Subject: Spot welding robot for our body lines

We build and maintain welding lines for car bodies. We need one six-axis industrial robot arm that suits most of our stations, carrying a small spot welding gun, three shifts a day. We would take about 1,500 a year.

The arm must carry 80 kg and reach 2,236 mm from the swing axis to the wrist's centre. Guns load it with up to 392 N m about the forearm's axis and the wrist's bend axis, and 196 N m about the flange's axis. The three main axes must reach 120°/s and the wrist axes 200°/s. It must return to a taught point within 0.1 mm.

Stations are crowded. The wrist's centre must work as close as 800 mm ahead of the swing axis, 540 mm up, and reach a tip dresser 1,400 mm behind it, 800 mm up, without turning the base. Where there is room, the arm must swing 180° each way.

The gun needs welding power (400 V, 100 A thermal), motor and signal lines, one air line and four water lines of 12 mm tube. They must follow the forearm through 180° of roll each way, with no loose loop round it.

Our floor plates have eight M20 threads, at the corners of 240 x 385 mm and 400 x 320 mm, and two 12 H7 dowel holes on a diagonal, 195 mm from both centre lines. Tools fit ISO 9409-1-80-6-M8. Our cabinet supplies 200 V three-phase servo power.

Expect spatter, dust and leaking water; the wrist must meet IP67. Our lifting gear takes 700 kg. Any motor must be exchangeable without removing another, and a power cut must not lose the axis positions. Shoulder and elbow need mechanical stops that survive a run-in at 250 mm/s.

## Design

**What the brief asks of each joint**

The worst pose is the arm stretched level. I set the shoulder 320 mm ahead of the swing axis, the lower arm at 870 mm, and the forearm at 1,025 mm with a 210 mm rise at the elbow. Reach is 320 + 870 + √(210² + 1,025²) = 2,236 mm.

- Shoulder: 785 N x 1.916 m = 1,504 N m, plus 392 N m from the gun and about 1,880 N m for the arm itself (estimate): 3,780 N m.
- Elbow: 785 N x 1.046 m = 821 N m, plus 392 and about 450 N m: 1,660 N m.

The near point needs the elbow at −75°, counted from square to the lower arm. The tip dresser needs +128°, with the shoulder leaning back 54°. I allow −80° to +140°.

**Four layout choices**

| Choice | Taken | Weighed | Why it loses |
|---|---|---|---|
| Elbow drive | Motor and reducer at the elbow | Parallel link from the shoulder | Needs 203° of travel; the link's dead points lie 180° apart. Moving the 12 kg motor down would save only 103 N m |
| Bend and twist motors | Behind the elbow, with shafts through the forearm | At the wrist | Two of 5.7 kg at 1.046 m add 117 N m: 1,777 of the elbow's 1,830, which leaves 3 % |
| Gun lines | Outside, then in a drum round the neck | Through the forearm | The bundle is 48 x 36 mm; the roll drive's tube has a 40 mm bore, and the other shafts fill it |
| Swing drive | Hollow reducer, motor beside it | Motor in line | It would block the axis, where 24 lines rise through a 72 mm bore |

**Torque, axis by axis**

Rated torque is at most motor torque x ratio x 0.85, or x 0.72 in the wrist, capped by the reducer.

| Axis | Motor | Ratio | Rated | Asked |
|---|---|---|---|---|
| Swing | 28.4 N m | 122.5 | 1,960 N m | acceleration only |
| Shoulder | 28.4 N m | 171 | 4,120 N m | 3,780 |
| Elbow | 15.3 N m | 141 | 1,830 N m | 1,660 |
| Roll | 6.4 N m | 99.9 | 450 N m | 392 |
| Bend | 6.4 N m | 97.8 | 410 N m | 392 |
| Twist | 6.4 N m | 64.7 | 245 N m | 196 |

The motors run to 4,000 rpm, so the shoulder reaches 4,000 x 6 / 171 = 140°/s. All six reducers are bought cycloidal units whose own main bearings carry the joint; at the bend axis a ball bearing on the far side helps. Their moment ratings need the supplier's confirmation.

**Three shafts in one forearm**

Roll tube, bend tube and twist shaft lie inside each other. Their wheels have 51, 46 and 41 teeth, the smallest at the rear. Each pinion therefore passes the wheels behind its own by at least 1 mm, and any wrist motor comes out alone. Mitre gears turn the drives at the wrist, and a spur pair in the far cheek carries twist past the bend axis. Roll and bend drag the later axes along, so the controller must compensate.

**Keeping the gun's lines close**

The harness crosses shoulder and elbow over their axes, held by clamps. In the drum it winds one way round a fixed guide, turns in a loop, and winds back round a guide on the forearm. The loop rolls half as far as the forearm. Each leg wraps 190° at rest, so ±360° leaves 10° to 370°. Every line ends in a fitting on a ring that turns with the forearm. No motor cable enters the forearm.

**Stopping when the controller doesn't**

Polyurethane buffers touch 2° beyond the shoulder's limits and 3° beyond the elbow's. At the drive's peak the shoulder's takes (8,900 + 3,780) / 0.234 = 54 kN, or 24 MPa on its 2,260 mm². Cast dogs and lugs take that, and the buffer's screws do not; the stress in them is still to be worked out. On the swing, a steel lever tips 20° to either side when the head's lug pushes it; a fixed stop would cost part of the full turn.

**Materials and processes at 1,500 a year**

| Pieces | Material | Process | What it asks |
|---|---|---|---|
| Base, turning head, lower arm | Ductile iron | Sand casting, milling | Cores, draft, 3 mm stock on machined faces |
| Elbow casing, neck, forearm, tilting housing | Aluminium A356, as cast | Sand casting, turning, milling | Thick roots, wide coves, deep threads |
| Motor plate, wrist covers, seal ring, clamp saddles | Aluminium 6061-T6 | Milling or turning | Plain outlines |
| Ten spur gears | 42CrMo4, tempered | Turning, bore grinding, hobbing last | Run-out for the hob; no quench to distort them |
| Long shafts, cross shafts | 42CrMo4 | Bar and tube, ground seats | On the long ones, seats near the ends only |
| Tool flange, stop lever, cartridges | Steel C45 | Turning, milling | |
| Drum, connector plate, terminal box | Steel DC01 | Laser cutting, rolling, folding | Constant thickness |
| End ring | Steel DC01 | Spinning | Rounded corner |
| Harness brackets, arm rail | S235, S355 | Laser cutting | Flat blanks |
| Rub plates | HDPE | Routing | |
| Gaskets, cuffs | NBR | Cutting from sheet | |

Iron gives stiffness near the floor. Beyond the elbow every kilogram costs torque twice, so the castings there are aluminium. The neck is a tube of 144 by 124 mm. Even the elbow's full 3,800 N m peak gives 3,800,000 / 132,000 mm³ = 29 MPa nominal, against 50 MPa in fatigue.

Motors with brakes and encoders, reducers, mitre gears, bearings, seals, buffers and connectors are bought.

**Cables and battery**

Each motor has one power and one encoder cable. With twelve gun lines that makes 24 through the base. Two lithium cells behind separate diodes keep the encoders' count, so one can be changed while the other holds it.

**Building and servicing it**

1. Cable tube into the base; swing reducer under the head; both onto the base, screwed from below.
2. Shoulder reducer and motor, then the lower arm with three buffers fitted.
3. Elbow casing, neck and roll reducer.
4. Forearm with its shafts; lay the bundle, slide the drum over it, fit the end ring.
5. Rear bearings and wheels, motor plate, wrist motors.
6. Wrist: shim the mitre gears, then close the covers.
7. Harness, connector panel, floor screws.

The brake leaves with its motor, so the arm is propped before a motor is changed.

**Check against the brief**

| Target | Verdict |
|---|---|
| 80 kg at 2,236 mm | Drives: not shown; the 9 % left at the shoulder and 10 % at the elbow rest on estimates, so weigh the links and redo both sums. Castings: to be tested; a torque limit in the controller would keep the forearm's head to about 72 x 0.6 = 43 MPa, against 50 in fatigue |
| 392 / 392 / 196 N m | Drives: met at roll and twist, 450 and 245; with wrist and drive reactions roll needs 392 + 10 + 13 = 415. The bend's 410 must also carry about 10 for the wrist's own weight and 5 of reaction from the twist drive, 407 in all: to be tested, once the wrist is weighed; above 410 it needs a larger reducer. Mitre gears: to be tested |
| 120 and 200°/s | Met by motor speed and ratio: main axes at least 140, wrist at least 230. At full load to be tested: lifting the stretched arm at 120°/s briefly takes 3,780 x 2.09 / 0.85 = 9.3 kW from a 4.4 kW motor. Its torque curve must show 26 N m at 3,420 rpm, or it must grow; elbow and wrist need the same check |
| Within 0.1 mm | To be tested |
| 800 mm ahead, 1,400 mm behind | Met: closest 718 mm; the rear point takes 128° of the elbow's 140° and 54° of the shoulder's 90° |
| Swing 180° each way | Range met; life of the lines that twist in the cable tube to be tested |
| Gun lines through ±180° | Travel met, to ±360°; life to be tested. The loop's radius of 61 mm at 180° needs the line makers' word |
| Welding power, 400 V and 100 A | 25 mm² cores and 150 A sockets; heating in the drum to be tested |
| Three shifts a day | Life of reducers and gears to be tested |
| Floor plate, tool flange, 200 V | Met: eight 22 mm and two 12 H7 holes on your centres, six M8 on 80 mm, 200 V motors |
| IP67 wrist | Lip seals, O-rings and gasket fitted; to be tested, as are the other links and cloth sleeves under spatter, dust and water |
| 700 kg | Met: nominal 580 kg; my sum of the links is about 612 kg, to be weighed |
| Motor exchange | Met, with the arm propped; pinions pass by 70 − 26 − 43 = 1 mm |
| Positions kept | Met by the two cells: at under 1 mA, one of 2.4 Ah lasts 2,400 h |
| Stops at 250 mm/s | To be tested; ½ x 780 kg m² x (0.13 rad/s)² = 7 J at the shoulder |

Weak spots, which stay open:

- The fillet at the forearm's head may see about 72 MPa at the drives' full peaks, against 85 MPa yield. This is an estimate to check with strain gauges. Fast moves would repeat such peaks all day, and the alloy bears only 50 MPa in fatigue, so a crack could drop the gun. The controller must therefore hold every axis to 60 % of its peak torque, a limit not yet in the model, which leaves 43 MPa; the rated torques are at most 48 % of the peaks. The price is a slower start and a longer stop: lifting the stretched arm at full load, the shoulder needs 2.09 x 780 / (5,340 − 3,780) = 1 s to reach 120°/s. Lowering it, the shoulder needs the same 1 s to stop, over 120 x 1 / 2 = 60°; the station's guards, and the braking before the end stops, must allow for that. A fault in the controller can still bring the full peak, so the 5 mm fillet must grow or the root thicken.
- The corners at the foot of the elbow casing's stop lug may yield locally in a hard hit, so lug and buffer are inspected afterwards. The drive's peak puts (3,800 + 1,660) / 0.142 = 38 kN on it; its foot needs a wider cove before release.
- A full-speed run-in is beyond the buffers; the controller must brake first, from an angle still to be worked out.
- The last half turn of roll, one way, bends the lines in the drum tightly. It is for setting up, not for every cycle: the loop's radius falls to 47.5 mm, so the controller must bar it in production, or the drum must be longer.

design.py (build123d, millimetres) builds the pieces and their assembly, and ends with product, the parts list, where each made piece names the folder of its shop programs. Its other words: bodies: what moves as one, the first standing still; joins: how the copies of a body hold; joints: a tree, each at 0 in the pose drawn; stops: copies that meet at the end of a range; couples: gears, screws, belts and cables; followers: pushed along until they touch; cables: drawn only; order: each copy with the way it comes from, and how far; show: about six seconds of the product at work; stands: false if it is held, hung or bolted down; mounted: what a wall, door or bench holds; pushed: stays until it is moved on; yearly: how many are made in a year; spec: the ratings, loads, sizes and flows of such a product; drives: what moves each axis; tools: tool points with their payload. Part 1 of 5:

FILE: design.py
import math
from bisect import bisect
from functools import cache
from itertools import accumulate
from typing import NamedTuple

from build123d import *


# ---------------------------------------------------------------- axes and pose
SHOULDER_X, SHOULDER_Z = 320, 540
ARM_LENGTH = 870
ELBOW_RISE = 210
FOREARM_LENGTH = 1025
FLANGE_REACH = 175
SWING, SHOULDER, ELBOW, BEND = -42, -33, -12, -90
SHOULDER_RANGE, ELBOW_RANGE = (-90, 155), (-80, 140)  # the controller's limits
SHOULDER_OVERRUN, ELBOW_OVERRUN = 2, 3  # degrees past a limit, where its buffer touches

# ---------------------------------------------------------------- shop sizes
X, Y, Z = Vector(1, 0, 0), Vector(0, 1, 0), Vector(0, 0, 1)
ORIGIN = (0, 0, 0)
PITCH = {3: 0.5, 4: 0.7, 5: 0.8, 6: 1, 8: 1.25, 10: 1.5, 12: 1.75, 16: 2, 20: 2.5}
CLEARANCE = {3: 3.4, 4: 4.5, 5: 5.5, 6: 6.6, 8: 9, 10: 11, 12: 13.5, 16: 17.5, 20: 22}
DRAFT = 1.5
LEAD = 0.5  # lead-in chamfer
PLAY = 0.04  # off the diameter of a spigot: h7 in H7
SNUG = 0.012  # interference of a bearing's ring: k5 on a shaft, N7 in a bore
SLIDE = 0.02  # play of a floating bearing's outer ring: G7
SEAL_LAND = 0.1  # ground off the diameter of a tube where a lip runs
GASKET_T, SOFT_GASKET_T = 0.5, 1.5  # between machined faces, and under sheet
SQUEEZED = 0.8  # gaskets and O-rings are pressed to this share
# No machine here grinds teeth, so the spur gears are of steel tempered to 30 HRC as bar, and are hobbed last on their ground bores; no quench follows
# Their flanks see 680 MPa at the drives' peaks, and bear 770 for good.
MODULE, PRESSURE_ANGLE, BACKLASH = 2, 20, 0.06  # each gear's teeth are thinned by the backlash
DRILL_POINT = 140


# ---------------------------------------------------------------- features
class Holes(NamedTuple):
    """Like holes in a face that looks along up. kind: drill, tap or ream. sink: a counterbore (d, depth) or countersink (d,). beyond: how much further the drill goes."""
    spots: list
    up: Vector
    d: float
    depth: float
    kind: str = "drill"
    through: bool = True
    sink: tuple = ()
    beyond: float = 0


class Seat(NamedTuple):
    """A round machined floor at `at`, with its wall; rough and cored: what the casting leaves open in floor and wall. A fit has a lead-in."""
    at: tuple
    up: Vector
    d: float
    height: float
    rough: float = 0
    fit: bool = False
    cored: float = 0


class Flat(NamedTuple):
    """A face that is milled right across."""
    at: tuple
    up: Vector
    size: tuple
    height: float


class Key(NamedTuple):
    """A parallel key to DIN 6885; seat is its depth in the shaft, gap the room over its back."""
    w: float
    h: float
    length: float
    seat: float
    gap: float = 0.3

    def reach(self, d):
        return d / 2 + self.h - self.seat + self.gap


class Wing(NamedTuple):
    """A leg folded up square from the edge a to b of a sheet; holes are (along the edge, beyond the bend, d)."""
    a: tuple
    b: tuple
    length: float
    holes: tuple = ()


def face_at(at, up):
    return Plane(at, x_dir=Y if abs(up.X) > 0.99 else X if abs(up.X) < 0.01 else up.cross(Z), z_dir=up)


def on(at, up=Z, turn=0):
    return face_at(at, up).location * Rot(0, 0, turn)


def polar(r, angle):
    return r * math.cos(math.radians(angle)), r * math.sin(math.radians(angle))


def ring(at, up, pcd, count, start=0):
    return [face_at(at, up).from_local_coords(polar(pcd / 2, start + 360 * k / count)) for k in range(count)]


def tapped(spots, up, d, depth, through=False):
    return Holes(spots, up, d, depth, "tap", through)


def grease_port(spots, up, wall, d=10):
    """A plug's thread, drilled on through the wall."""
    return Holes(spots, up, d, d + 1, "tap", False, beyond=wall - d - 1 - 2 * PITCH[d])


def clear(spots, up, d, depth, sink=()):
    return Holes(spots, up, CLEARANCE[d], depth, sink=sink)


def box(x0, x1, y0, y1, r=0):
    return [(x0, y0, r), (x1, y0, r), (x1, y1, r), (x0, y1, r)]


def both_sides(half):
    """The corners of one side, and their mirror image about the second axis."""
    return [*half, *((-c[0], *c[1:]) for c in reversed(half) if c[0])]


def outline(corners):
    """A sketch through corners (x, y), (x, y, radius), or (x, y, "arc") for a point that an arc passes through."""
    marks = []
    for before, corner, after in zip([corners[-1], *corners], corners, [*corners[1:], corners[0]]):
        here, r = Vector(corner[:2]), corner[2] if len(corner) > 2 else 0
        if r and r != "arc":
            a, b = (Vector(before[:2]) - here).normalized(), (Vector(after[:2]) - here).normalized()
            half = math.radians(a.get_angle(b)) / 2
            marks += [(here + a * r / math.tan(half), False), (here + (a + b).normalized() * (r / math.sin(half) - r), True), (here + b * r / math.tan(half), False)]
        else:
            marks.append((here, r == "arc"))
    edges = [Edge.make_three_point_arc(a, b, c) if bowed else Edge.make_line(a, b)
             for (a, skip), (b, bowed), (c, _) in zip(marks, marks[1:] + marks[:1], marks[2:] + marks[:2]) if not skip and (b - a).length > 1e-6]
    anticlockwise = sum(a.cross(b).Z for (a, _), (b, _) in zip(marks, marks[1:] + marks[:1])) > 0
    return Face(Wire(edges)) if anticlockwise else outline(corners[::-1])


def disc(d, x=0, y=0):
    with BuildSketch() as sketch:
        with Locations((x, y)):
            Circle(d / 2)
    return sketch.sketch.face()


def stadium(x0, x1, r):
    return [(x0, -r), (x1, -r), (x1 + r, 0, "arc"), (x1, r), (x0, r), (x0 - r, 0, "arc")]


def chamfered(profile):
    """A turned profile (r, z, chamfer) as plain corners; a negative chamfer is a radius."""
    corners = []
    for before, corner, after in zip([profile[-1], *profile], profile, [*profile[1:], profile[0]]):
        here, size = Vector(corner[:2]), corner[2] if len(corner) > 2 else 0
        if size > 0:
            corners += [tuple(here + (Vector(other[:2]) - here).normalized() * size)[:2] for other in (before, after)]
        else:
            corners.append((*corner[:2], -size))
    return corners


def turn(profile, at=ORIGIN, up=Z, mode=Mode.ADD):
    revolve(on(at, up) * Plane.XZ.location * outline(chamfered(profile)), Axis(at, up), mode=mode)


def sleeve(bore, d, z0, z1, lead=LEAD):
    return [(bore / 2, z0, lead * bool(bore)), (d / 2, z0, lead), (d / 2, z1, lead), (bore / 2, z1, lead * bool(bore))]


def seal_land(d, z0, z1):
    turn(sleeve(d - SEAL_LAND, d + 1, z0, z1, 0), mode=Mode.SUBTRACT)


def prism(sketch, z0, z1, mode=Mode.ADD):
    extrude(Pos(0, 0, z0) * sketch, z1 - z0, dir=Z, mode=mode)


def pad(corners, height, edge=0, draft=DRAFT):
    """A cast pad that rises from z = 0 with draft and a rounded top edge."""
    with BuildPart() as piece:
        extrude(outline(corners), height, taper=draft)
        if edge:
            fillet(piece.faces().sort_by(Axis.Z)[-1].edges(), edge)
    return piece.part


def ridge(corners, above, below, edge=0, draft=DRAFT):
    """A cast body with draft to both sides of the parting at z = 0."""
    with BuildPart() as piece:
        add(pad(corners, below, min(edge, below * 0.7), draft))
        mirror(about=Plane.XY, mode=Mode.REPLACE)
        add(pad(corners, above, edge, draft))
    return piece.part


def drill_size(holes):
    return {"drill": holes.d, "ream": holes.d - (0.2 if holes.d < 13 else 0.5), "tap": round(holes.d - PITCH.get(holes.d, 0) + 0.01, 1)}[holes.kind]


def drilled_depth(holes):
    return holes.depth + holes.beyond + {"drill": 0, "ream": 1, "tap": 2 * PITCH.get(holes.d, 1)}[holes.kind]


def hole_form(holes):
    r = holes.d / 2
    core = drill_size(holes) / 2
    if len(holes.sink) == 2:
        mouth = [(holes.sink[0] / 2, 0), (holes.sink[0] / 2, -holes.sink[1]), (r, -holes.sink[1])]
    else:
        mouth = [(holes.sink[0] / 2, 0), (r, r - holes.sink[0] / 2)] if holes.sink else [(r, 0)]
    deep = drilled_depth(holes)
    point = [(core, -holes.depth), (core, -deep), (0, -deep - core / math.tan(math.radians(DRILL_POINT / 2)))]
    return revolved([(0, 0), *mouth, (r, -holes.depth), *([(0, -holes.depth)] if holes.through else point)])


def revolved(profile):
    return Solid.revolve(Plane.XZ * outline(profile), 360, Axis.Z)


def machine(*features):
    """Takes flats and seats, then holes, out of the piece that is being built."""
    faces, holes = [], []
    for feature in features:
        if isinstance(feature, Flat):
            u, v = feature.size
            faces.append(on(feature.at, feature.up) * Solid.extrude(outline(box(-u / 2, u / 2, -v / 2, v / 2)), Z * feature.height))
        elif isinstance(feature, Seat):
            r, h = feature.d / 2, feature.height
            faces.append(on(feature.at, feature.up) * revolved([(0, 0), (r, 0), *([(r, h - LEAD), (r + LEAD, h)] if feature.fit else [(r, h)]), (0, h)]))
        else:
            form = hole_form(feature)
            holes += [on(spot, feature.up) * form for spot in feature.spots]
    for cutters in filter(None, (faces, holes)):
        add(cutters, mode=Mode.SUBTRACT)


def keyway(key, d, z0, z1):
    prism(outline(box(0, key.reach(d), -key.w / 2, key.w / 2)), z0, z1, Mode.SUBTRACT)


def key_place(key, d, z):
    return Plane((d / 2 - key.seat, 0, z), x_dir=Z, z_dir=X).location


def key_outline(key):
    return outline(stadium((key.w - key.length) / 2, (key.length - key.w) / 2, key.w / 2))


def keyseat(key, d, z, mode=Mode.SUBTRACT):
    extrude(key_place(key, d, z) * key_outline(key), key.h, dir=X, mode=mode)


def blank(corners, holes=(), windows=()):
    """A flat with round holes (x, y, d) and windows."""
    with BuildSketch() as sketch:
        add(outline(corners))
        for x, y, d in holes:
            with Locations((x, y)):
                Circle(d / 2, mode=Mode.SUBTRACT)
        for window in windows:
            add(outline(window), mode=Mode.SUBTRACT)
    return sketch.sketch.face()


def wing_blank(wing):
    width = math.dist(wing.a, wing.b)
    return blank([(0, 0), (width, 0), (width, wing.length, 3), (0, wing.length, 3)], wing.holes)


def fold(wing, t):
    """Adds a bend of inside radius t and its leg; the sheet lies to the right of the edge."""
    along = (Vector(wing.b) - Vector(wing.a)).normalized()
    edge = Plane(wing.a, x_dir=along, z_dir=Z).location
    bend = [(0, 0), (*Vector(0, 2 * t) + Vector(polar(2 * t, -45)),), (2 * t, 2 * t), (t, 2 * t), (*Vector(0, 2 * t) + Vector(polar(t, -45)),), (0, t)]
    extrude(edge * Plane.YZ.location * outline([(*c[:2], "arc") if len(c) > 2 else c for c in bend]), math.dist(wing.a, wing.b), dir=along)
    extrude(edge * Pos(0, t, 2 * t) * Plane.XZ.location * wing_blank(wing), t, dir=Z.cross(along))


def half_tooth(teeth, r):
    """Half the angle that an involute tooth takes up at radius r."""
    base = MODULE * teeth / 2 * math.cos(math.radians(PRESSURE_ANGLE))
    involute = lambda a: math.tan(a) - a
    return math.degrees((math.pi * MODULE / 2 - BACKLASH) / (MODULE * teeth) + involute(math.radians(PRESSURE_ANGLE)) - involute(math.acos(min(base / r, 1))))


def flank_radii(teeth):
    pitch = MODULE * teeth / 2
    root, tip = pitch - 1.25 * MODULE, pitch + MODULE
    foot = max(root, pitch * math.cos(math.radians(PRESSURE_ANGLE)))
    return root, foot, (foot + tip) / 2, tip


def tip_d(teeth):
    return MODULE * (teeth + 2)


def tooth_gap(teeth):
    """The gap between two teeth, about +x."""
    root, foot, middle, tip = flank_radii(teeth)
    side = lambda r, way: polar(r, way * (180 / teeth - half_tooth(teeth, r)))
    flank = lambda way: [side(root, way), side(foot, way), (*side(middle, way), "arc"), side(tip + 0.2, way), (tip + 1, side(tip + 0.2, way)[1])]
    return outline([*flank(-1), *reversed(flank(1))])


@cache
def gear_outline(teeth):
    """Involute teeth, one of them on +x."""
    root, foot, middle, tip = flank_radii(teeth)
    edges = []
    for k in range(teeth):
        spot = lambda r, way, n=k: polar(r, n * 360 / teeth + way * half_tooth(teeth, r))
        for way in (-1, 1):
            edges.append(Edge.make_three_point_arc(spot(foot, way), spot(middle, way), spot(tip + 0.2, way)))
            if foot > root:
                edges.append(Edge.make_line(spot(root, way), spot(foot, way)))
        edges += [Edge.make_line(spot(tip + 0.2, -1), spot(tip + 0.2, 1)), Edge.make_line(spot(root, 1), spot(root, -1, k + 1))]
    return Face(Wire(edges))


def meshing(wheel, pinion, angle):
    """How far a pinion that stands at that angle is turned, to mesh with a wheel whose tooth lies on +x."""
    return angle + 180 + (180 + angle * wheel) / pinion


def section(x, y0, y1, z0, z1, n):
    """A rounded outline across X, widest on the parting at z = 0; n: 2 is an ellipse, 6 nearly square."""
    y, half, edges = (y0 + y1) / 2, (y1 - y0) / 2, []
    for high in (z1, z0):
        lean = math.tan(math.radians(DRAFT)) * abs(high)
        turns = [k * math.pi / 400 for k in range(401)]
        rise = [abs(math.sin(t)) ** (2 / n) if 0 < k < 400 else 0 for k, t in enumerate(turns)]
        fine = [Vector(x, y + (half - lean * r) * math.copysign(abs(math.cos(t)) ** (2 / n), math.cos(t)), high * r) for t, r in zip(turns, rise)]
        run = [0, *accumulate((b - a).length for a, b in zip(fine, fine[1:]))]
        spots = [(bisect(run, s := run[-1] * k / 12) - 1, s) for k in range(1, 12)]
        points = [fine[0], *(fine[i] + (fine[i + 1] - fine[i]) * ((s - run[i]) / (run[i + 1] - run[i])) for i, s in spots), fine[-1]]
        ways = [Vector(0, -lean, way * high).normalized() * (run[-1] / 12) for way in (1, -1)]
        edges.append(Edge.make_spline(points, ways, parameters=list(range(13)), scale=False))
    return Wire(edges)


def flowing(rows, count=16, ruled=False):
    """A smooth solid along X through rows (x, y0, y1, z0, z1, n), lofted through even steps that never overshoot them."""
    steps = [b[0] - a[0] for a, b in zip(rows, rows[1:])]
    rates = [[(v - u) / h for u, v in zip(a, b)] for a, b, h in zip(rows, rows[1:], steps)]
    slopes = [rates[0], *([2 * p * q / (p + q) if p * q > 0 else 0 for p, q in zip(a, b)] for a, b in zip(rates, rates[1:])), rates[-1]]
    sections = []
    for i in range(count):
        s, k = i * sum(steps) / (count - 1), 0
        while k < len(steps) - 1 and s > steps[k]:
            s, k = s - steps[k], k + 1
        t, h = s / steps[k], steps[k]
        sections.append(section(*((1 + 2 * t) * (1 - t) ** 2 * a + t * (1 - t) ** 2 * h * p + t * t * (3 - 2 * t) * b + t * t * (t - 1) * h * q
                                  for a, b, p, q in zip(rows[k], rows[k + 1], slopes[k], slopes[k + 1]))))
    return Solid.make_loft(sections, ruled)


# ---------------------------------------------------------------- motors and reducers: catalogue sizes
class Motor(NamedTuple):
    """The flange face is z = 0 and the shaft points to +z. stator and brake: where each ends behind the face."""
    name: str
    square: float
    flange: float
    body: float
    stator: float
    brake: float
    spigot: float
    pcd: float
    screw: tuple
    shaft: tuple
    key: Key
    oring: tuple
    grams: tuple
    plug: str = "Power plug"


class Bolts(NamedTuple):
    pcd: float
    count: int
    d: float
    start: float = 0

    def spots(self, at=ORIGIN, up=Z):
        return ring(at, up, self.pcd, self.count, self.start)


class Reducer(NamedTuple):
    """The case's mounting face is z = 0 and the output looks to +z. Pairs are (diameter, length or height); the grease's way through the gearing is one hole (d, x, y)"""
    name: str
    ratio: float
    spigot: tuple
    flange: tuple
    body: tuple
    carrier: tuple
    output: tuple
    pilot: tuple
    bore: tuple
    case_bolts: Bolts
    sink: tuple
    output_bolts: Bolts
    dowel: tuple
    oring: tuple
    grams: tuple
    output_orings: tuple = ()
    flange_orings: tuple = ()
    grease_way: tuple = ()


LARGE_MOTOR = Motor("AC servo motor 200 V 4.4 kW 28.4 N m, to 4000 rpm, with shaft seal and 24 V brake", 180, 18, 176, 110, 165, 114.3, 200, (12, 30), (35, 79), Key(10, 8, 60, 5), (122, 3), (13800, 5000, 3300), "Large power plug")
ELBOW_MOTOR = Motor("AC servo motor 200 V 2.4 kW 15.3 N m, to 4000 rpm, with shaft seal and 24 V brake", 130, 12, 124, 128, 178, 110, 145, (8, 30), (28, 58), Key(8, 7, 40, 4), (115, 2), (7700, 2700, 1700))
WRIST_MOTOR = Motor("AC servo motor 200 V 1 kW 6.4 N m, to 4000 rpm, with shaft seal and 24 V brake", 100, 10, 92, 103, 132, 80, 115, (6, 20), (19, 38), Key(6, 6, 28, 3.5), (85, 2), (3700, 1200, 800))
MOTOR_COLLAR = 5  # the shaft's shoulder stands this far before the flange
MOTOR_BEARING_W = 10
ENCODER_D, ENCODER_H, ENCODER_PCD, ENCODER_PILOT = 78, 43, 64, (50, 3)
ENCODER_HUB, CODE_DISC = (16, -9, 20), (40, 12, 14)  # diameter, from, to
TANG_W, TANG_H, TANG_ROOT = 4, 6, 10  # on the rotor's rear end, whose face lies so deep in the brake
PLUG_SIZES = {"Large power plug": (40, 46, 56), "Power plug": (23, 28, 36), "Signal plug": (12, 15, 24)}  # thread, outside, length
SOCKET_RISE, PLUG_THREAD = 6, 8

SWING_REDUCER = Reducer("hollow cycloidal reducer 35:1, 1960 N m, with main bearings and seal", 35, (284, 15), (344, 26), (292, 77), (256, -10), (256, 87), (150, 3), (110, 90),
                        Bolts(320, 12, 12, 5), (), Bolts(200, 9, 16), (100, 20, 10), (290, 3), (15000, 30000, 3400), [(160, 3)])
SHOULDER_REDUCER = Reducer("cycloidal reducer 171:1, 4400 N m, with main bearings and seal", 171, (328, 40), (410, 35), (328, 65), (280, -38), (280, 75), (120, 5), (54, 30),
                           Bolts(376, 24, 12), (19, 13), Bolts(176, 12, 16, 15), (74, 0, 10), (338, 3), (29000, 36000, 1000), [(125, 2)], grease_way=(10, 0, -52))
ELBOW_REDUCER = Reducer("cycloidal reducer 141:1, 1900 N m, with main bearings and seal", 141, (180, 52), (240, 30), (190, 50), (156, -50), (156, 58), (60, 5), (44, 15),
                        Bolts(216, 12, 10, 15), (17, 11), Bolts(124, 16, 12), (44, 0, 10), (186, 3), (9500, 12000, 600), [(66, 2)], grease_way=(10, 0, -22))
ROLL_REDUCER = Reducer("hollow cycloidal reducer 47:1, 490 N m, with main bearings and seal, greased for life", 47, (120, 12), (170, 25), (140, 55), (108, -10), (146, 75), (80, 4), (64, 79),
                       Bolts(158, 12, 6, 15), (), Bolts(132, 10, 8, 18), (64, 0, 6), (128, 2), (4200, 5200, 1000), [(90, 2)])
BEND_REDUCER = Reducer("cycloidal reducer 51:1, 410 N m, with main bearings and seal", 51, (62, 5), (140, 38), (114, 41), (108, 8), (108, 48), (40, 3), (41, 36),
                       Bolts(126, 12, 6, 15), (11, 17), Bolts(90, 16, 6), (30, 180, 6), (85, 2), (1900, 2500, 400), [(70, 2), (100, 1.5)], grease_way=(28, 0, 0))
TWIST_REDUCER = Reducer("cycloidal reducer 41:1, 245 N m, with main bearings", 41, (84, 7), (132, 22), (102, 23), (85, 2), (85, 31), (30, 3), (21, 18),
                        Bolts(118, 8, 6, 22.5), (), Bolts(66, 12, 6, 15), (36, 60, 6), (90, 2), (1500, 1200, 100), flange_orings=[(105, 1.5)])
DOWEL_LENGTH = {6: 16, 10: 24}
DIAMOND_GRIP = {6: 0.02, 10: 0.024}  # interference of a diamond pin's shank: p6 in H7
DIAMOND = (0.35, 0.7)  # half diagonals of a diamond pin's relief, as shares of its diameter: they leave two lands a fifth of it wide
INPUT_ROOM = 1.5  # before the tip of an input gear

TUBE_KEY, SHAFT_KEY = Key(8, 5, 20, 3.1, 0.1), Key(5, 5, 25, 3)  # both tubes take the low form of the 30 mm size, for their thin walls
WHEEL_KEY = TUBE_KEY._replace(length=16)
ROLL_TUBE_D, BEND_TUBE_D, SHAFT_D = 50, 30, 15
SHAFT_SEAT = SHAFT_D + SNUG / 2  # 15 k5
PIN_D, PIN_AT, PIN_GRIP = 4, 24.5, 0.05
SHIM = 0.5
END_FLOAT = 0.8  # before the sliding rear bearing of each long shaft, for the aluminium forearm's growth


def motor_holes(motor, at, up, depth, through=False):
    return tapped(ring(at, up, motor.pcd, 4, 45), up, motor.screw[0], depth, through)


def output_holes(unit):
    return tapped(unit.output_bolts.spots((0, 0, unit.output[1])), Z, unit.output_bolts.d, 2.1 * unit.output_bolts.d, True)


def dowel_spot(unit, at, up):
    return face_at(at, up).from_local_coords(polar(*unit.dowel[:2]))


def dowel_hole(unit, at, up):
    """The hole for the output's dowel, in the piece that lies on it; up is the way the output looks."""
    return Holes([dowel_spot(unit, at, up)], -up, unit.dowel[2], DOWEL_LENGTH[unit.dowel[2]] / 2 + 1, "ream", False)


def oring_groove(size, way, z=0):
    bore, cord = size
    turn(sleeve(bore - 0.3 * cord, bore + 2.3 * cord, z, z + way * SQUEEZED * cord, 0), mode=Mode.SUBTRACT)


def oring_recess(size, mouth, up):
    """A step in the mouth of a bore; the spigot is the groove's inner wall."""
    bore, cord = size
    return Seat(Vector(mouth) - up * SQUEEZED * cord, up, bore + 2.6 * cord, SQUEEZED * cord, bore - 3)


def power_socket(motor):
    return (motor.body / 2 + SOCKET_RISE, 0, 26 - motor.stator)


SIGNAL_SOCKET = (ENCODER_D / 2 + 2, 0, ENCODER_H / 2)


def motor_bearings(motor):
    return -6 - MOTOR_BEARING_W, 1 - motor.stator


def make_motor_bearing(motor):
    return make_ring(motor.shaft[0] + 8.1, motor.shaft[0] + 27.9, MOTOR_BEARING_W, LEAD)


def make_stator(motor):
    half, side, socket = motor.square / 2, motor.body / 2, PLUG_SIZES[motor.plug][0] / 2
    notch = motor.pcd / 2 / math.sqrt(2) - motor.screw[0] - 1
    quarter = [(side, notch, 2), (notch, notch, motor.screw[0]), (notch, side, 2)]
    with BuildPart() as piece:
        prism(outline(box(-half, half, -half, half, motor.screw[0])), -motor.flange, 0)
        prism(outline([(*tuple(Vector(x, y).rotate(Axis.Z, a))[:2], r) for a in (0, 90, 180, 270) for x, y, r in quarter]), -motor.stator, -motor.flange)
        turn(sleeve(0, motor.spigot - PLAY, -1, 3))
        turn([(0, -SOCKET_RISE - 2), (socket + 4, -SOCKET_RISE - 2), (socket + 4, 0, 1), (socket, 0), (socket, PLUG_THREAD), (0, PLUG_THREAD)], power_socket(motor), X)
        neck, room = motor.shaft[0] / 2 + 4.05, 0.28 * motor.body + 0.5
        turn([(0, 3), (neck, 3), (neck, -19.9), (room, -19.9), (room, 11.9 - motor.stator), (neck, 11.9 - motor.stator), (neck, -motor.stator), (0, -motor.stator)], mode=Mode.SUBTRACT)
        for z in motor_bearings(motor):
            prism(disc(motor.shaft[0] + 28), z, z + MOTOR_BEARING_W, Mode.SUBTRACT)
        oring_groove(motor.oring, -1)
        machine(clear(ring(ORIGIN, Z, motor.pcd, 4, 45), Z, motor.screw[0], motor.flange))
    return piece.part


def make_rotor(motor):
    (d, length), core = motor.shaft, 0.28 * motor.body
    neck, rear = d / 2 + 4, TANG_ROOT - motor.brake
    with BuildPart() as piece:
        turn([(0, length), (d / 2, length, 1), (d / 2, MOTOR_COLLAR), (neck, MOTOR_COLLAR), (neck, -20), (core, -20), (core, 12 - motor.stator), (neck, 12 - motor.stator), (neck, rear), (0, rear)])
        prism(outline(box(-ENCODER_HUB[0] / 2, ENCODER_HUB[0] / 2, -TANG_W / 2, TANG_W / 2)), rear - TANG_H, rear)
        keyseat(motor.key, d, length - motor.key.length / 2 - 2, Mode.ADD)
        machine(shaft_end_hole(motor))
    return piece.part


def shaft_end_hole(motor):
    return tapped([(0, 0, motor.shaft[1])], Z, 6 if motor.shaft[0] < 25 else 8, 24, True)


def encoder_holes(motor):
    return tapped(ring((0, 0, -motor.brake), -Z, ENCODER_PCD, 2, 90), -Z, 4, 10, True)


def make_brake(motor):
    with BuildPart() as piece:
        turn(sleeve(motor.shaft[0] + 8.1, motor.body - 4, -motor.brake, -motor.stator, 2))
        machine(Seat((0, 0, ENCODER_PILOT[1] + 0.5 - motor.brake), -Z, ENCODER_PILOT[0], ENCODER_PILOT[1] + 0.5, fit=True),
                Holes(ring((0, 0, -motor.brake), -Z, motor.body - 4, 4, 45), -Z, motor.body / 8, 12), encoder_holes(motor))
    return piece.part


def encoder_spindle(play=0):
    (hub, low, high), (across, under, over) = ENCODER_HUB, CODE_DISC
    r, rim = hub / 2 + play, across / 2 + play
    return [(0, low), (r, low, LEAD), (r, under - play), (rim, under - play), (rim, over + play), (r, over + play), (r, high + play), (0, high + play)]


def make_encoder():
    pilot, socket = (ENCODER_PILOT[0] - PLAY) / 2, PLUG_SIZES["Signal plug"][0] / 2
    with BuildPart() as piece:
        turn([(0, -ENCODER_PILOT[1]), (pilot, -ENCODER_PILOT[1], LEAD), (pilot, 0), (ENCODER_D / 2, 0), (ENCODER_D / 2, ENCODER_H, -2), (0, ENCODER_H)])
        turn([(0, -6), (9, -6), (9, 0), (socket, 0), (socket, PLUG_THREAD), (0, PLUG_THREAD)], SIGNAL_SOCKET, X)
        turn(encoder_spindle(PLAY), mode=Mode.SUBTRACT)
        machine(clear(ring((0, 0, ENCODER_H), Z, ENCODER_PCD, 2, 90), Z, 4, ENCODER_H, (8, 5)))
    return piece.part


def make_encoder_shaft():
    """Carries the code disc; the slot of its Oldham coupling takes the rotor's tang without play."""
    hub, low, _ = ENCODER_HUB
    with BuildPart() as piece:
        turn(encoder_spindle())
        extrude(Plane.YZ * outline(both_sides([(TANG_W / 2 + LEAD, low), (TANG_W / 2, low + LEAD), (TANG_W / 2, low + TANG_H)])), hub, both=True, mode=Mode.SUBTRACT)
    return piece.part


def make_plug(size):
    thread, d, length = size
    with BuildPart() as piece:
        turn([(0, PLUG_THREAD + 1), (thread / 2, PLUG_THREAD + 1), (thread / 2, 0), (d / 2, 0, LEAD), (d / 2, length / 2, LEAD), (d / 2 - 2, length / 2), (d / 2 - 3, length, 1), (0, length)])
    return piece.part


def bearing_land(unit):
    """Where the main bearings hold the carrier in the case."""
    return unit.carrier[1] + 6, unit.carrier[1] + 14


def make_case(unit):
    (spigot, deep), (flange, thick), (body, top), (carrier, back) = unit.spigot, unit.flange, unit.body, unit.carrier
    low, high = bearing_land(unit)
    r, pilot = carrier / 2 + 0.05, (spigot - PLAY) / 2
    rear = [(r, back - 1), (unit.bore[0] / 2 + 3, back - 1), (unit.bore[0] / 2 + 3, -deep)] if back > 0 else [(r, -deep)]
    with BuildPart() as piece:
        turn([(pilot, -deep, 1), (pilot, 0), (flange / 2, 0, 1), (flange / 2, thick, 1), ((body - PLAY) / 2, thick), ((body - PLAY) / 2, top, LEAD), (r, top),
              (r, high + 0.05), (r + 2, high + 0.05), (r + 2, low - 0.05), (r, low - 0.05), *rear])
        oring_groove(unit.oring, 1)
        for size in unit.flange_orings:
            oring_groove(size, -1, thick)
        machine(clear(unit.case_bolts.spots((0, 0, thick)), Z, unit.case_bolts.d, thick, unit.sink))
    return piece.part


def make_carrier(unit):
    (carrier, back), (output, face), (pilot, rise) = unit.carrier, unit.output, unit.pilot
    low, high = bearing_land(unit)
    r = carrier / 2
    brim = [(r, unit.body[1] + 2), (output / 2, unit.body[1] + 2)] if output > carrier else []
    with BuildPart() as piece:
        turn([(0, back), (r, back), (r, low), (r + 2, low), (r + 2, high), (r, high), *brim, (output / 2, face, 1), ((pilot - PLAY) / 2, face), ((pilot - PLAY) / 2, face + rise, 1), (0, face + rise)])
        machine(Seat((0, 0, unit.bore[1]), -Z, unit.bore[0], unit.bore[1] - back, fit=True))
        if unit.grease_way:
            prism(disc(*unit.grease_way), back, face + rise, Mode.SUBTRACT)
        for size in unit.output_orings:
            oring_groove(size, -1, face)
        machine(output_holes(unit), Holes([dowel_spot(unit, (0, 0, face), Z)], Z, unit.dowel[2], DOWEL_LENGTH[unit.dowel[2]] / 2))
    return piece.part


class Input(NamedTuple):
    """A reducer's input gear, keyed and bolted on the shaft of a motor that stands gap behind the case."""
    unit: Reducer
    motor: Motor
    gap: float
    screw: float

    def hole(self):
        tip = self.unit.bore[1] - INPUT_ROOM
        return clear([(0, 0, tip)], Z, 8, tip + self.gap - self.motor.shaft[1], (15, 8.5))


def make_input_gear(gear):
    (d, length), r, rear, tip = gear.motor.shaft, gear.unit.bore[0] / 2 - 0.1, MOTOR_COLLAR - gear.gap, gear.unit.bore[1] - INPUT_ROOM
    floor = length - gear.gap + 1
    with BuildPart() as piece:
        turn([(0, floor), (d / 2, floor), (d / 2, rear, 1), (r, rear, LEAD), (r, tip, 3), (0, tip)])
        keyway(gear.motor.key, d, rear, floor)
        machine(gear.hole())
    return piece.part


# ---------------------------------------------------------------- standard parts
CAP_HEAD = {3: (5.5, 2.5), 4: (7, 3), 5: (8.5, 4), 6: (10, 5), 8: (13, 6), 10: (16, 8), 12: (18, 10), 16: (24, 14), 20: (30, 17)}  # ISO 4762: head, key
BUTTON_HEAD = {4: (7.6, 2.2, 2.5), 5: (9.5, 2.75, 3), 6: (10.5, 3.3, 4), 8: (14, 4.4, 5)}  # ISO 7380: head, height, key
SUNK_HEAD = 13.44  # ISO 10642 M6
BEARINGS = {"6820": (100, 125, 13), "6910": (50, 72, 12), "6909": (45, 68, 12), "6809": (45, 58, 7), "6806": (30, 42, 7), "6202": (15, 35, 11), "6002": (15, 32, 9)}
SWING_SEAL, ROLL_SEAL, CHEEK_SEAL, BEND_SEAL, TWIST_SEAL = (80, 100, 10), (55, 68, 8), (45, 68, 6), (140, 150, 7), (85, 102, 7)  # the wrist's three slim seals are ordered to size
CLINCH = {4: (5.4, 7.9, 2), 6: (8.7, 11, 4)}  # self-clinching nuts: shank, body, height
NYLON_NUT = {4: (7, 3.2, 5), 6: (10, 5.2, 7)}  # ISO 10511: across flats, hexagon, height
WASHERS = {8: (8.4, 21, 4), 10: (10.5, 25, 4)}  # DIN 7349, hardened: bore, outside, thickness
SNAP_T, SNAP_WALL, SNAP_GROOVE = 1.5, 2.3, (0.6, 1.6)  # Seeger snap rings, SB for bores and SW for shafts; the groove's depth and width
SHAFT_RING_WALL = {30: 2, 45: 2.3}
PLUG_LENGTH = {10: 8, 16: 12}
TIE_T = 1.2
RIVET_D, RIVET_HEAD = 3, (5.25, 1.8)


def hexagon(across):
    return outline([polar(across / math.sqrt(3), 60 * k) for k in range(6)])


def make_screw(standard, d, length):
    if standard == "ISO4762":
        (head, key), top = CAP_HEAD[d], d
        crown = [(d / 2, 0), (head / 2, 0), (head / 2, d, d / 10), (0, d)]
    elif standard == "ISO7380":
        head, top, key = BUTTON_HEAD[d]
        crown = [(d / 2, 0), (head / 2, 0), (head / 2, 0.15 * top), (0.42 * head, 0.55 * top), (0.62 * key, top), (0, top)]
    elif standard == "ISO10642":
        key, top, crown = 4, 0, [(d / 2, (d - SUNK_HEAD) / 2), (SUNK_HEAD / 2, 0), (0, 0)]
    else:
        key, top, crown = d / 2, 0, [(d / 2, 0), (0, 0)]
    with BuildPart() as piece:
        turn([(0, -length), (d / 2, -length, 0.6), *crown])
        prism(hexagon(key), top - 0.55 * (top or d), top, Mode.SUBTRACT)
    return piece.part


def make_ring(bore, d, width, lead=0):
    with BuildPart() as piece:
        turn(sleeve(bore, d, 0, width, lead))
    return piece.part


def make_diamond_pin(d):
    """The round p6 shank is pressed in; the head bears on its two lands along y, and gives way along x"""
    length, (narrow, wide) = DOWEL_LENGTH[d], DIAMOND
    with BuildPart() as piece:
        turn(sleeve(0, d - PLAY, 0, length))
        prism(outline(both_sides([(0, -wide * d), (narrow * d, 0), (0, wide * d)])), 0, length, Mode.INTERSECT)
        turn(sleeve(0, d + DIAMOND_GRIP[d], 0, length / 2))
    return piece.part


def raceway(r, width):
    return [(r, 0.3 * width), (r - 0.1 * width, 0.4 * width), (r - 0.1 * width, 0.6 * width), (r, 0.7 * width)]


def make_inner_ring(number):
    bore, d, width = BEARINGS[number]
    land = (bore + 0.32 * (d - bore)) / 2
    with BuildPart() as piece:
        turn([(bore / 2, 0, 0.3), (land, 0), *raceway(land, width), (land, width), (bore / 2, width, 0.3)])
    return piece.part


def make_outer_ring(number):
    bore, d, width = BEARINGS[number]
    land, shield = (bore + 0.32 * (d - bore)) / 2 + 0.03, (bore + 0.72 * (d - bore)) / 2
    with BuildPart() as piece:
        turn([(land, 0.3), (shield, 0.3), (shield, 0), (d / 2, 0, 0.3), (d / 2, width, 0.3), (shield, width), (shield, width - 0.3), (land, width - 0.3), *reversed(raceway(land, width))])
    return piece.part


def make_lip_seal(size):
    lip, rim, width = size[0] / 2 - 0.15, size[1] / 2, size[2]
    wall = (rim - lip) / 4
    with BuildPart() as piece:
        turn([(rim, 0, LEAD), (rim, width, LEAD), (lip + wall, width), (lip, 0.3 * width), (lip, 0.15 * width), (lip + wall, 0.15 * width), (lip + 2 * wall, 0.7 * width), (rim - wall, 0.7 * width), (rim - wall, 0)])
    return piece.part


def make_oring(size):
    with BuildPart() as piece:
        Torus(sum(size) / 2, size[1] / 2)
    return piece.part


def make_key(key):
    with BuildPart() as piece:
        extrude(key_outline(key), key.h)
    return piece.part


def make_nut(d, across, height):
    with BuildPart() as piece:
        extrude(hexagon(across), height)
        prism(disc(d), 0, height, Mode.SUBTRACT)
    return piece.part


def make_nylon_nut(d):
    across, body, height = NYLON_NUT[d]
    with BuildPart() as piece:
        add(make_nut(d, across, body))
        turn([(d / 2, body), (0.47 * across, body), (0.4 * across, height), (d / 2, height)])
    return piece.part


def make_clinch_nut(d):
    shank, body, height = CLINCH[d]
    with BuildPart() as piece:
        turn([(d / 2, -0.9), (shank / 2, -0.9), (shank / 2, 0), (body / 2, 0), (body / 2, height), (d / 2, height)])
    return piece.part


def clinched(holes):
    """The holes in a sheet for the nuts that give it these threads."""
    return Holes(holes.spots, holes.up, CLINCH[holes.d][0], holes.depth)


def open_ring(bore, d, gap):
    with BuildPart() as piece:
        turn(sleeve(bore, d, 0, SNAP_T, 0))
        prism(outline(box(0, d, -gap / 2, gap / 2)), 0, SNAP_T, Mode.SUBTRACT)
    return piece.part


def make_snap_ring(bore):
    d = bore + 2 * SNAP_GROOVE[0]
    return open_ring(d - 2 * SNAP_WALL, d, 8)


def make_shaft_ring(shaft):
    bore = shaft - 2 * SNAP_GROOVE[0]
    return open_ring(bore, bore + 2 * SHAFT_RING_WALL[shaft], 3)


def snap_groove(bore, z):
    """The groove for a snap ring, from z upward."""
    return sleeve(0, bore + 2 * SNAP_GROOVE[0], z, z + SNAP_GROOVE[1], 0)


def shaft_groove(shaft, z):
    return sleeve(shaft - 2 * SNAP_GROOVE[0], shaft + 1, z, z + SNAP_GROOVE[1], 0)


def make_rivet(grip):
    r, (across, high) = RIVET_D / 2, RIVET_HEAD
    head = [(r, 0), (across / 2, 0), (0.3 * across, 0.73 * high, "arc"), (0, high)]
    with BuildPart() as piece:
        revolve(Plane.XZ * outline([*head, *((x, -grip - z, *bow) for x, z, *bow in reversed(head))]), Axis.Z)
    return piece.part


def make_hex_plug():
    with BuildPart() as piece:
        extrude(hexagon(17), 6)
        turn([(0, -8), (5, -8, 0.6), (5, 0), (0, 0)])
    return piece.part


# ---------------------------------------------------------------- base
FOOT_HALF, FOOT_WAIST, FOOT_T, ANCHOR_SEAT = 227.5, 200, 32, 30
STOCK = 3  # on cast faces that are machined
PEDESTAL_R, PEDESTAL_TOP = 186, 211
RIB_ANGLES, PEDESTAL_RIBS = (48, 132, 228, 312), [(box(150, 204, -44, 44, 14), 172), (box(160, 214, -21, 21, 14), 150)]  # a broad buttress, and a rib on it: plan, height
DECK_UNDER, DECK_TOP, TUBE_FLOOR, TUBE_LEDGE = 140, 165, 154.5, 148
CABLE_TUBE_D, CABLE_TUBE_BORE, CABLE_TUBE_RIM, CABLE_TUBE_TOP, TUBE_FLANGE_T = 80, 72, 90, 384, 4
CLAMP_SCREWS = 46  # from the middle of a harness clamp
BASE_CLAMP, BASE_BOSS_R = (-130, 0, 107), 12  # hangs under the deck on two bosses
HATCH_AT, HATCH_SIZE, HATCH_WINDOW, HATCH_CORNER = (-206, 134, 129), (84, 130), (60, 104), 11  # for the encoders' cells
HATCH_SCREWS = [(i * 36, j * 57) for i in (1, -1) for j in (1, 0, -1)]
BOX_HALF, BOX_REAR, BOX_ROOM = 139, -377, (116, 16, 195)
LEVER_PIVOT, LEVER_LENGTH, LEVER_W, LEVER_T, LEVER_SWING = (-350, 0, 218), 116, 28, 22, 20
LEVER_BUSH_D = 18
LEVER_BLOCK = (-305, -262, 105, 239)  # x from, to, outer y, top
ANCHORS = [(i * x, j * y, ANCHOR_SEAT) for x, y in ((120, 192.5), (200, 160)) for i in (1, -1) for j in (1, -1)]
ANCHOR_HOLES = clear([(x, y, FOOT_T) for x, y, _ in ANCHORS], Z, 20, FOOT_T, (39, FOOT_T - ANCHOR_SEAT))
ANCHOR_SPOTFACES = [Seat(spot, Z, ANCHOR_HOLES.sink[0], 6) for spot in ANCHORS]  # they run out in the ribs' blends
BASE_DOWELS = Holes([(k * 195, k * 195, FOOT_T) for k in (1, -1)], Z, 12, FOOT_T, "ream")  # 12 H7
DECK_HOLES = clear(SWING_REDUCER.output_bolts.spots((0, 0, DECK_TOP), -Z), Z, 16, DECK_TOP - DECK_UNDER)
DECK_DOWEL = dowel_hole(SWING_REDUCER, (0, 0, DECK_TOP), -Z)
TUBE_BOLTS = Bolts(124, 4, 5, 45)
TUBE_SEAT = TUBE_FLOOR - SQUEEZED * GASKET_T
# The swing reducer's grease comes in by the head, sinks through the reducer to the sump round the cable tube, and leaves by a drain in the deck
DRAIN_AT, DRAIN_END, DRAIN_NOTCH = (-16, 177, 152), 63, 14
DRAIN_WELL, DRAIN_SPOTFACE = Seat((DRAIN_AT[0], DRAIN_END, TUBE_SEAT - 10), Z, 18, 10), Seat(DRAIN_AT, Y, 24, 6)
BASE_DRAIN = grease_port([DRAIN_AT], Y, DRAIN_AT[1] - DRAIN_END - 3, 16)
TUBE_HOLES = tapped(TUBE_BOLTS.spots((0, 0, TUBE_SEAT)), Z, 5, 9)  # blind, for the grease above them
LEVER_HOLE = tapped([LEVER_PIVOT], Z, 10, LEVER_PIVOT[2] - BOX_ROOM[2], True)
PANEL_HOLES = tapped([(BOX_REAR, y, z) for y in (-126, 126) for z in (22, 106, 190)], -X, 6, 14)
BASE_CLAMP_HOLES = tapped([Vector(BASE_CLAMP) + Y * k * CLAMP_SCREWS for k in (1, -1)], -Z, 6, 14)
HATCH_HOLES = tapped([face_at(HATCH_AT, Y).from_local_coords(spot) for spot in HATCH_SCREWS], Y, 4, 10)
BASE_UNDERSIDE = [Flat((-80, 0, 0), -Z, (630, 470), STOCK), Seat((0, 0, DECK_UNDER), -Z, 232, STOCK, 70)]
BASE_BOSSES = [Seat(spot, -Z, 2 * BASE_BOSS_R + 4, STOCK) for spot in BASE_CLAMP_HOLES.spots]
BASE_TOP = [Seat((0, 0, DECK_TOP), Z, 270, STOCK, 70), Seat((0, 0, TUBE_SEAT), Z, SWING_REDUCER.pilot[0], DECK_TOP - TUBE_SEAT, 70, True), Seat(LEVER_PIVOT, Z, 50, STOCK),
            Seat((0, 0, TUBE_LEDGE), Z, CABLE_TUBE_RIM + 1, TUBE_SEAT - TUBE_LEDGE, 70), Seat((0, 0, DECK_UNDER - 1), Z, CABLE_TUBE_D, TUBE_LEDGE - DECK_UNDER + 1, 70, True)]
BASE_BACK = [Flat((BOX_REAR, 0, PEDESTAL_TOP / 2), -X, (2 * BOX_HALF + 8, PEDESTAL_TOP + 10), 6)]


def centred(size, r, more=0):
    return box(-size[0] / 2 - more, size[0] / 2 + more, -size[1] / 2 - more, size[1] / 2 + more, r + more)


# Pockets of the hatch: outline, y of the mouth, depth.
HATCH_POCKETS = [(centred(HATCH_SIZE, HATCH_CORNER, 1), BOX_HALF, BOX_HALF - HATCH_AT[1]), (centred(HATCH_WINDOW, HATCH_CORNER), HATCH_AT[1], HATCH_AT[1] - BOX_ROOM[0] + 1)]


def hatch_face(corners, y):
    return on((HATCH_AT[0], y, HATCH_AT[2]), Y) * outline(corners)

@cache
def base_body():
    lobe = [(FOOT_WAIST, 105, 30), (FOOT_HALF, 132, 25), (FOOT_HALF, 200, 30), (200, FOOT_HALF, 30), (98, FOOT_HALF, 25), (70, FOOT_WAIST, 30)]
    x0, x1, y1, top = LEVER_BLOCK
    swing, lean = math.radians(LEVER_SWING), (LEVER_PIVOT[2] - PEDESTAL_TOP + 4) * math.tan(math.radians(DRAFT))
    flank = lambda x: (x - LEVER_PIVOT[0]) * math.tan(swing) + (LEVER_W / 2 - lean) / math.cos(swing)
    with BuildPart() as piece:
        with Locations((0, 0, -STOCK)):
            add(pad(both_sides([*((x, -y, r) for x, y, r in reversed(lobe)), *lobe]), FOOT_T + STOCK, 5))
            add(pad(box(BOX_REAR - 5.8, -60, -BOX_HALF, BOX_HALF), PEDESTAL_TOP + STOCK - 1, 5, 1.1))
        turn([(0, 20), (PEDESTAL_R + 8, 20), (PEDESTAL_R + 8, FOOT_T - 1), (PEDESTAL_R, FOOT_T + 3, -8), (PEDESTAL_R - 6, PEDESTAL_TOP, -5), (0, PEDESTAL_TOP)])
        buttress, rib = (Pos(0, 0, FOOT_T - 2) * pad(plan, height, 6, 2) for plan, height in PEDESTAL_RIBS)
        add([Rot(0, 0, a) * buttress for a in RIB_ANGLES])
        fillet(piece.edges(Select.NEW), 3)
        add([Rot(0, 0, a) * rib for a in RIB_ANGLES])
        with Locations((0, 0, PEDESTAL_TOP - 4)):
            for side in (1, -1):
                add(pad([(x0, side * flank(x0), 8), (x1, side * flank(x1), 8), (x1, side * y1, 8), (x0, side * y1, 8)], top - PEDESTAL_TOP + 4, 5))
        turn([(0, -12), (21, -12), (20, STOCK), (0, STOCK)], LEVER_PIVOT)
        turn([(0, DECK_TOP + STOCK), (152, DECK_TOP + STOCK, -6), (156, PEDESTAL_TOP + 1), (0, PEDESTAL_TOP + 1)], mode=Mode.SUBTRACT)
    return piece.part


@cache
def base_core():
    half, floor, roof = BOX_ROOM
    with BuildPart() as piece:
        extrude(Plane.XZ * outline([(BOX_REAR - 50, floor), (-100, floor), (-100, roof), (BOX_REAR - 44, roof)]), half, both=True)
        turn([(0, 120), (180, 120, -12), (180, PEDESTAL_TOP), (0, PEDESTAL_TOP)], mode=Mode.SUBTRACT)
        turn([(0, -35), (166, -35), (170, -STOCK), (165, DECK_UNDER - STOCK, -15), (37, DECK_UNDER - STOCK), (35, DECK_TOP + 30), (0, DECK_TOP + 30)])
        for spot in BASE_CLAMP_HOLES.spots:
            turn([(0, -STOCK), (BASE_BOSS_R, -STOCK), (BASE_BOSS_R + 3, DECK_UNDER - spot.Z), (0, DECK_UNDER - spot.Z)], spot, mode=Mode.SUBTRACT)
    return piece.part


def make_base():
    with BuildPart() as piece:
        add(base_body())
        add(base_core(), mode=Mode.SUBTRACT)
        for corners, y, depth in HATCH_POCKETS:
            extrude(hatch_face(corners, y), depth, dir=-Y, mode=Mode.SUBTRACT)
        machine(*BASE_UNDERSIDE, *BASE_BOSSES, *BASE_TOP, *BASE_BACK, *ANCHOR_SPOTFACES, ANCHOR_HOLES, BASE_DOWELS, DECK_HOLES, DECK_DOWEL, TUBE_HOLES, LEVER_HOLE, PANEL_HOLES, BASE_CLAMP_HOLES, HATCH_HOLES, DRAIN_WELL, DRAIN_SPOTFACE, BASE_DRAIN)
    return piece.part


LEVER_OUTLINE = [(0, -LEVER_W / 2), (LEVER_LENGTH, -LEVER_W / 2, 4), (LEVER_LENGTH, LEVER_W / 2, 4), (0, LEVER_W / 2), (-LEVER_W / 2, 0, "arc")]
LEVER_EYE = Holes([(0, 0, LEVER_T)], Z, LEVER_BUSH_D, LEVER_T, "ream", sink=(LEVER_BUSH_D + 2 * LEAD,))
LEVER_BUSH = [(5.25, 0), (LEVER_BUSH_D / 2 - 0.04, 0, LEAD), (LEVER_BUSH_D / 2 - 0.04, LEVER_T + 0.2), (13.5, LEVER_T + 0.2), (13.5, LEVER_T + 3, LEAD), (5.25, LEVER_T + 3)]


def make_stop_lever():
    with BuildPart() as piece:
        extrude(outline(LEVER_OUTLINE), LEVER_T)
        machine(LEVER_EYE)
    return piece.part


def make_lever_bush():
    with BuildPart() as piece:
        turn(LEVER_BUSH)
    return piece.part


# The tube's spigot centres it in the deck, and the loose flange holds its rim down on the ledge.
TUBE_SPIGOT = CABLE_TUBE_D - PLAY
CABLE_TUBE = [(CABLE_TUBE_BORE / 2, DECK_UNDER, 1.5), (TUBE_SPIGOT / 2, DECK_UNDER, LEAD), (TUBE_SPIGOT / 2, TUBE_LEDGE), (CABLE_TUBE_RIM / 2, TUBE_LEDGE), (CABLE_TUBE_RIM / 2, TUBE_SEAT),
              (CABLE_TUBE_D / 2, TUBE_SEAT), (CABLE_TUBE_D / 2, CABLE_TUBE_TOP, 1), (CABLE_TUBE_BORE / 2, CABLE_TUBE_TOP, 1)]
CABLE_TUBE_LAND = (325, CABLE_TUBE_TOP)
COLLAR_H = 14
COLLAR = [(CABLE_TUBE_D / 2 + 0.1, 0, LEAD), (49, 0, 1), (49, COLLAR_H + 3, 1), (CABLE_TUBE_BORE / 2, COLLAR_H + 3, 1.5), (CABLE_TUBE_BORE / 2, COLLAR_H), (CABLE_TUBE_D / 2 + 0.1, COLLAR_H)]
COLLAR_HOLE = tapped([(0, -49, COLLAR_H / 2)], -Y, 6, 10, True)


def make_cable_tube():
    with BuildPart() as piece:
        turn(CABLE_TUBE)
        seal_land(CABLE_TUBE_D, *CABLE_TUBE_LAND)
    return piece.part


def tube_flange_blank():
    r, drain = SWING_REDUCER.pilot[0] / 2 - 0.2, Vector(DRAIN_AT[0], DRAIN_END).normalized()
    with BuildSketch() as sketch:
        add(blank(stadium(0, 0, r), [(0, 0, CABLE_TUBE_D + 0.3), *((s.X, s.Y, CLEARANCE[5]) for s in TUBE_BOLTS.spots())]))
        add(Plane(drain * r, x_dir=drain, z_dir=Z) * outline(centred((DRAIN_NOTCH, DRAIN_NOTCH), 3)), mode=Mode.SUBTRACT)
    return sketch.sketch.face()


def make_tube_flange():
    with BuildPart() as piece:
        extrude(tube_flange_blank(), TUBE_FLANGE_T)
    return piece.part


def make_tube_gasket():
    with BuildPart() as piece:
        extrude(tube_flange_blank(), GASKET_T)
    return piece.part


def make_tube_collar():
    with BuildPart() as piece:
        turn(COLLAR)
        machine(COLLAR_HOLE)
    return piece.part


# ---------------------------------------------------------------- rear panel: x across, y up, z into the base
PANEL_T, PANEL_HALF, PANEL_LOW, PANEL_HIGH, PANEL_WING = 3, 142, 8, 208, 70
PANEL_SIDE = PANEL_HALF + 2 * PANEL_T
HAN_SPOTS = [(-92, 82), (-38, 130)]  # motor power, encoders; size 16 B bulkhead housings
HAN_WINDOW, HAN_SCREWS = (35, 86), [(i * 16, j * 51.5) for i in (1, -1) for j in (1, -1)]
SOCKETS = {"36": (57, 25, 157), "24": (38, -89, 168), "20": (32, 90, 170), "18": (28, -38, 42), "14S": (22, 90, 128)}  # MIL-DTL-5015 shell: thread, place
UNION_D, UNION_SPOTS = 22, [(10 + 20 * k, 38 + 36 * (k % 2)) for k in range(5)]  # M22 x 1.5, for 12 mm tube
COUPLING_D = 16
BOARD_SIZE, BOARD_T, BOARD_RISE = (96, 54), 1.6, 8
BOARD_HOLES = [(i * 43, j * 22) for i in (1, -1) for j in (1, -1)]
CELL_SPOTS, CELL_PEGS = [(-18, 10), (-18, -10)], [(2.75, 6), (49.25, -6)]  # AA holders, Keystone 2460
STANDOFF_D, BOARD_PLUG = 4.2, (-40, 0)
WING_SCREWS = [(25, 100), (55, 160)]  # before the panel's face, above the floor
PANEL_WINGS = [Wing((-PANEL_HALF, PANEL_LOW), (-PANEL_HALF, PANEL_HIGH), PANEL_WING), Wing((PANEL_HALF, PANEL_HIGH), (PANEL_HALF, PANEL_LOW), PANEL_WING)]
HAN_HOLES = tapped([(x + u, y + v, 0) for x, y in HAN_SPOTS for u, v in HAN_SCREWS], -Z, 4, PANEL_T, True)
WING_HOLES = [tapped([(side * PANEL_SIDE, y, z) for z, y in WING_SCREWS], X * side, 6, PANEL_T, True) for side in (-1, 1)]
STANDOFF_HOLES = Holes([(v, u, 0) for u, v in BOARD_HOLES], -Z, STANDOFF_D, PANEL_T)
STUD_LENGTH, LUG_T, LUG_REACH = 12, 1, 22
EARTH_D, BOND_D = 4, 7  # wires of 4 and 16 mm2
PANEL_EARTH = Holes([(4, 104, 0)], -Z, 6, PANEL_T)
PANEL_DRILLED = [*map(clinched, (HAN_HOLES, *WING_HOLES)), PANEL_EARTH]


def panel_blank():
    holes = [*((y, z, CLEARANCE[6]) for _, y, z in PANEL_HOLES.spots), *((x, y, d + 0.5) for d, x, y in SOCKETS.values()), *((x, y, UNION_D + 0.5) for x, y in UNION_SPOTS)]
    w, h = HAN_WINDOW
    return blank(box(-PANEL_HALF, PANEL_HALF, PANEL_LOW, PANEL_HIGH), holes, [box(x - w / 2, x + w / 2, y - h / 2, y + h / 2, 2) for x, y in HAN_SPOTS])


def make_connector_plate():
    with BuildPart() as piece:
        extrude(panel_blank(), PANEL_T)
        for wing in PANEL_WINGS:
            fold(wing, PANEL_T)
        machine(*PANEL_DRILLED)
    return piece.part


def panel_gasket_blank():
    half, floor, roof = BOX_ROOM
    return blank(box(5 - BOX_HALF, BOX_HALF - 5, PANEL_LOW, PANEL_HIGH - 2, 3), [(y, z, CLEARANCE[6]) for _, y, z in PANEL_HOLES.spots], [box(-half, half, floor, roof, 2)])


def make_panel_gasket():
    with BuildPart() as piece:
        extrude(panel_gasket_blank(), SOFT_GASKET_T)
    return piece.part


def hatch_blank(*windows):
    return blank(centred(HATCH_SIZE, HATCH_CORNER), [(x, y, CLEARANCE[4]) for x, y in HATCH_SCREWS], [centred(size, HATCH_CORNER) for size in windows])


def make_battery_cover():
    with BuildPart() as piece:
        extrude(hatch_blank(), PANEL_T)
        machine(STANDOFF_HOLES)
    return piece.part


def make_battery_gasket():
    with BuildPart() as piece:
        extrude(hatch_blank(HATCH_WINDOW), SOFT_GASKET_T)
    return piece.part


# The utility bracket and the terminal box: y up, z outward; the bracket's x runs forward from the panel's face, the box's to the rear from its middle.
UTILITY_T, UTILITY_REAR, UTILITY_LOW = 3, -30, 20
UTILITY_UNIONS = [(18, 22), (18, 52), (48, 37), (78, 22), (78, 52)]
UTILITY_WING = Wing((UTILITY_REAR, UTILITY_LOW), (UTILITY_REAR, 116), 70, tuple((u, v, COUPLING_D + 0.5) for u, v in UTILITY_UNIONS))


def utility_blank():
    corners = [UTILITY_WING.a, (-15, UTILITY_LOW, 5), (5, 72, 10), (80, 72, 25), (80, 192, 35), (2, 192, 5), (-15, UTILITY_WING.b[1], 5), UTILITY_WING.b]
    return blank(corners, [(x, y, CLEARANCE[6]) for x, y in WING_SCREWS])


def make_utility_bracket():
    with BuildPart() as piece:
        extrude(utility_blank(), UTILITY_T)
        fold(UTILITY_WING, UTILITY_T)
    return piece.part


TERMINAL_T, TERMINAL_HALF, TERMINAL_WALL, TERMINAL_AT = 2, 84, 62, (38, 144)
TERMINAL_TOP, TERMINAL_SIDE = TERMINAL_WALL + 2 * TERMINAL_T, TERMINAL_HALF + 2 * TERMINAL_T
TERMINAL_LIP = 16  # folded in from each end wall, for the lid's gasket and screws
LID_HALF, LID_WALL = TERMINAL_SIDE + 0.5, 16
LID_SCREWS = [(i * 60, j * 75) for j in (1, -1) for i in (1, -1)]
GLAND_D, GLAND_SPOTS = 25, [(50, 28), (-52, 28)]  # above the middle, out from the back
BLOCK_X, BLOCK_SIZE, BLOCK_EAR, BLOCK_STUDS = -40, (22, 72, 16), 4, 44
BLOCK_HOLES = Holes([(BLOCK_X, k * BLOCK_STUDS, 0) for k in (1, -1)], -Z, 4, TERMINAL_T)
TERMINAL_EARTH = Holes([(45, 0, 0)], -Z, 6, TERMINAL_T)  # in box and lid
TERMINAL_WINGS = [Wing((-TERMINAL_HALF, -TERMINAL_SIDE), (-TERMINAL_HALF, TERMINAL_SIDE), TERMINAL_WALL),
                  Wing((TERMINAL_HALF, TERMINAL_SIDE), (TERMINAL_HALF, -TERMINAL_SIDE), TERMINAL_WALL, tuple((TERMINAL_SIDE - u, v - 2 * TERMINAL_T, GLAND_D + 0.5) for u, v in GLAND_SPOTS))]
# The two end walls are welded all round into the folded channel: y out from the back, z into the box.
END_HALF = TERMINAL_SIDE - TERMINAL_T
END_LIP = Wing((-END_HALF, TERMINAL_WALL), (END_HALF, TERMINAL_WALL), TERMINAL_LIP)
END_WALL = [(-END_HALF, TERMINAL_T, TERMINAL_T), (END_HALF, TERMINAL_T, TERMINAL_T), END_LIP.b, END_LIP.a]
END_HOLES = tapped([(x, TERMINAL_TOP, TERMINAL_SIDE - y) for x, y in LID_SCREWS[:2]], Y, 4, TERMINAL_T, True)


def tray(half, wall):
    """Floor and four wings of a tray with relieved corners."""
    end = half - TERMINAL_T / 4
    spun = lambda x, y, k: tuple(Vector(x, y).rotate(Axis.Z, 90 * k))[:2]
    floor = [spun(x, y, k) for k in range(4) for x, y in ((half, -end), (half, end), (end, end))]
    return floor, [Wing(spun(half, end, k), spun(half, -end, k), wall) for k in range(4)]


LID_FLOOR, LID_WINGS = tray(LID_HALF, LID_WALL)


def terminal_blank():
    return blank(box(-TERMINAL_HALF, TERMINAL_HALF, -TERMINAL_SIDE, TERMINAL_SIDE), [(TERMINAL_AT[0] - x, y - TERMINAL_AT[1], CLEARANCE[6]) for x, y in WING_SCREWS])


def make_terminal_box():
    with BuildPart() as piece:
        extrude(terminal_blank(), TERMINAL_T)
        for wing in TERMINAL_WINGS:
            fold(wing, TERMINAL_T)
        machine(BLOCK_HOLES, TERMINAL_EARTH)
    return piece.part


def make_terminal_end():
    with BuildPart() as piece:
        extrude(outline(END_WALL), TERMINAL_T)
        fold(END_LIP, TERMINAL_T)
        machine(clinched(END_HOLES))
    return piece.part


def lid_blank():
    return blank(LID_FLOOR, [(x, y, CLEARANCE[4]) for x, y in LID_SCREWS])


def make_terminal_lid():
    with BuildPart() as piece:
        extrude(lid_blank(), TERMINAL_T)
        for wing in LID_WINGS:
            fold(wing, TERMINAL_T)
        machine(TERMINAL_EARTH)
    return piece.part


def lid_gasket_blank():
    inner = TERMINAL_HALF - TERMINAL_LIP
    return blank(box(-TERMINAL_SIDE, TERMINAL_SIDE, -TERMINAL_SIDE, TERMINAL_SIDE), [(x, y, CLEARANCE[4]) for x, y in LID_SCREWS], [box(-inner, inner, -inner, inner, 4)])


def make_lid_gasket():
    with BuildPart() as piece:
        extrude(lid_gasket_blank(), SOFT_GASKET_T)
    return piece.part
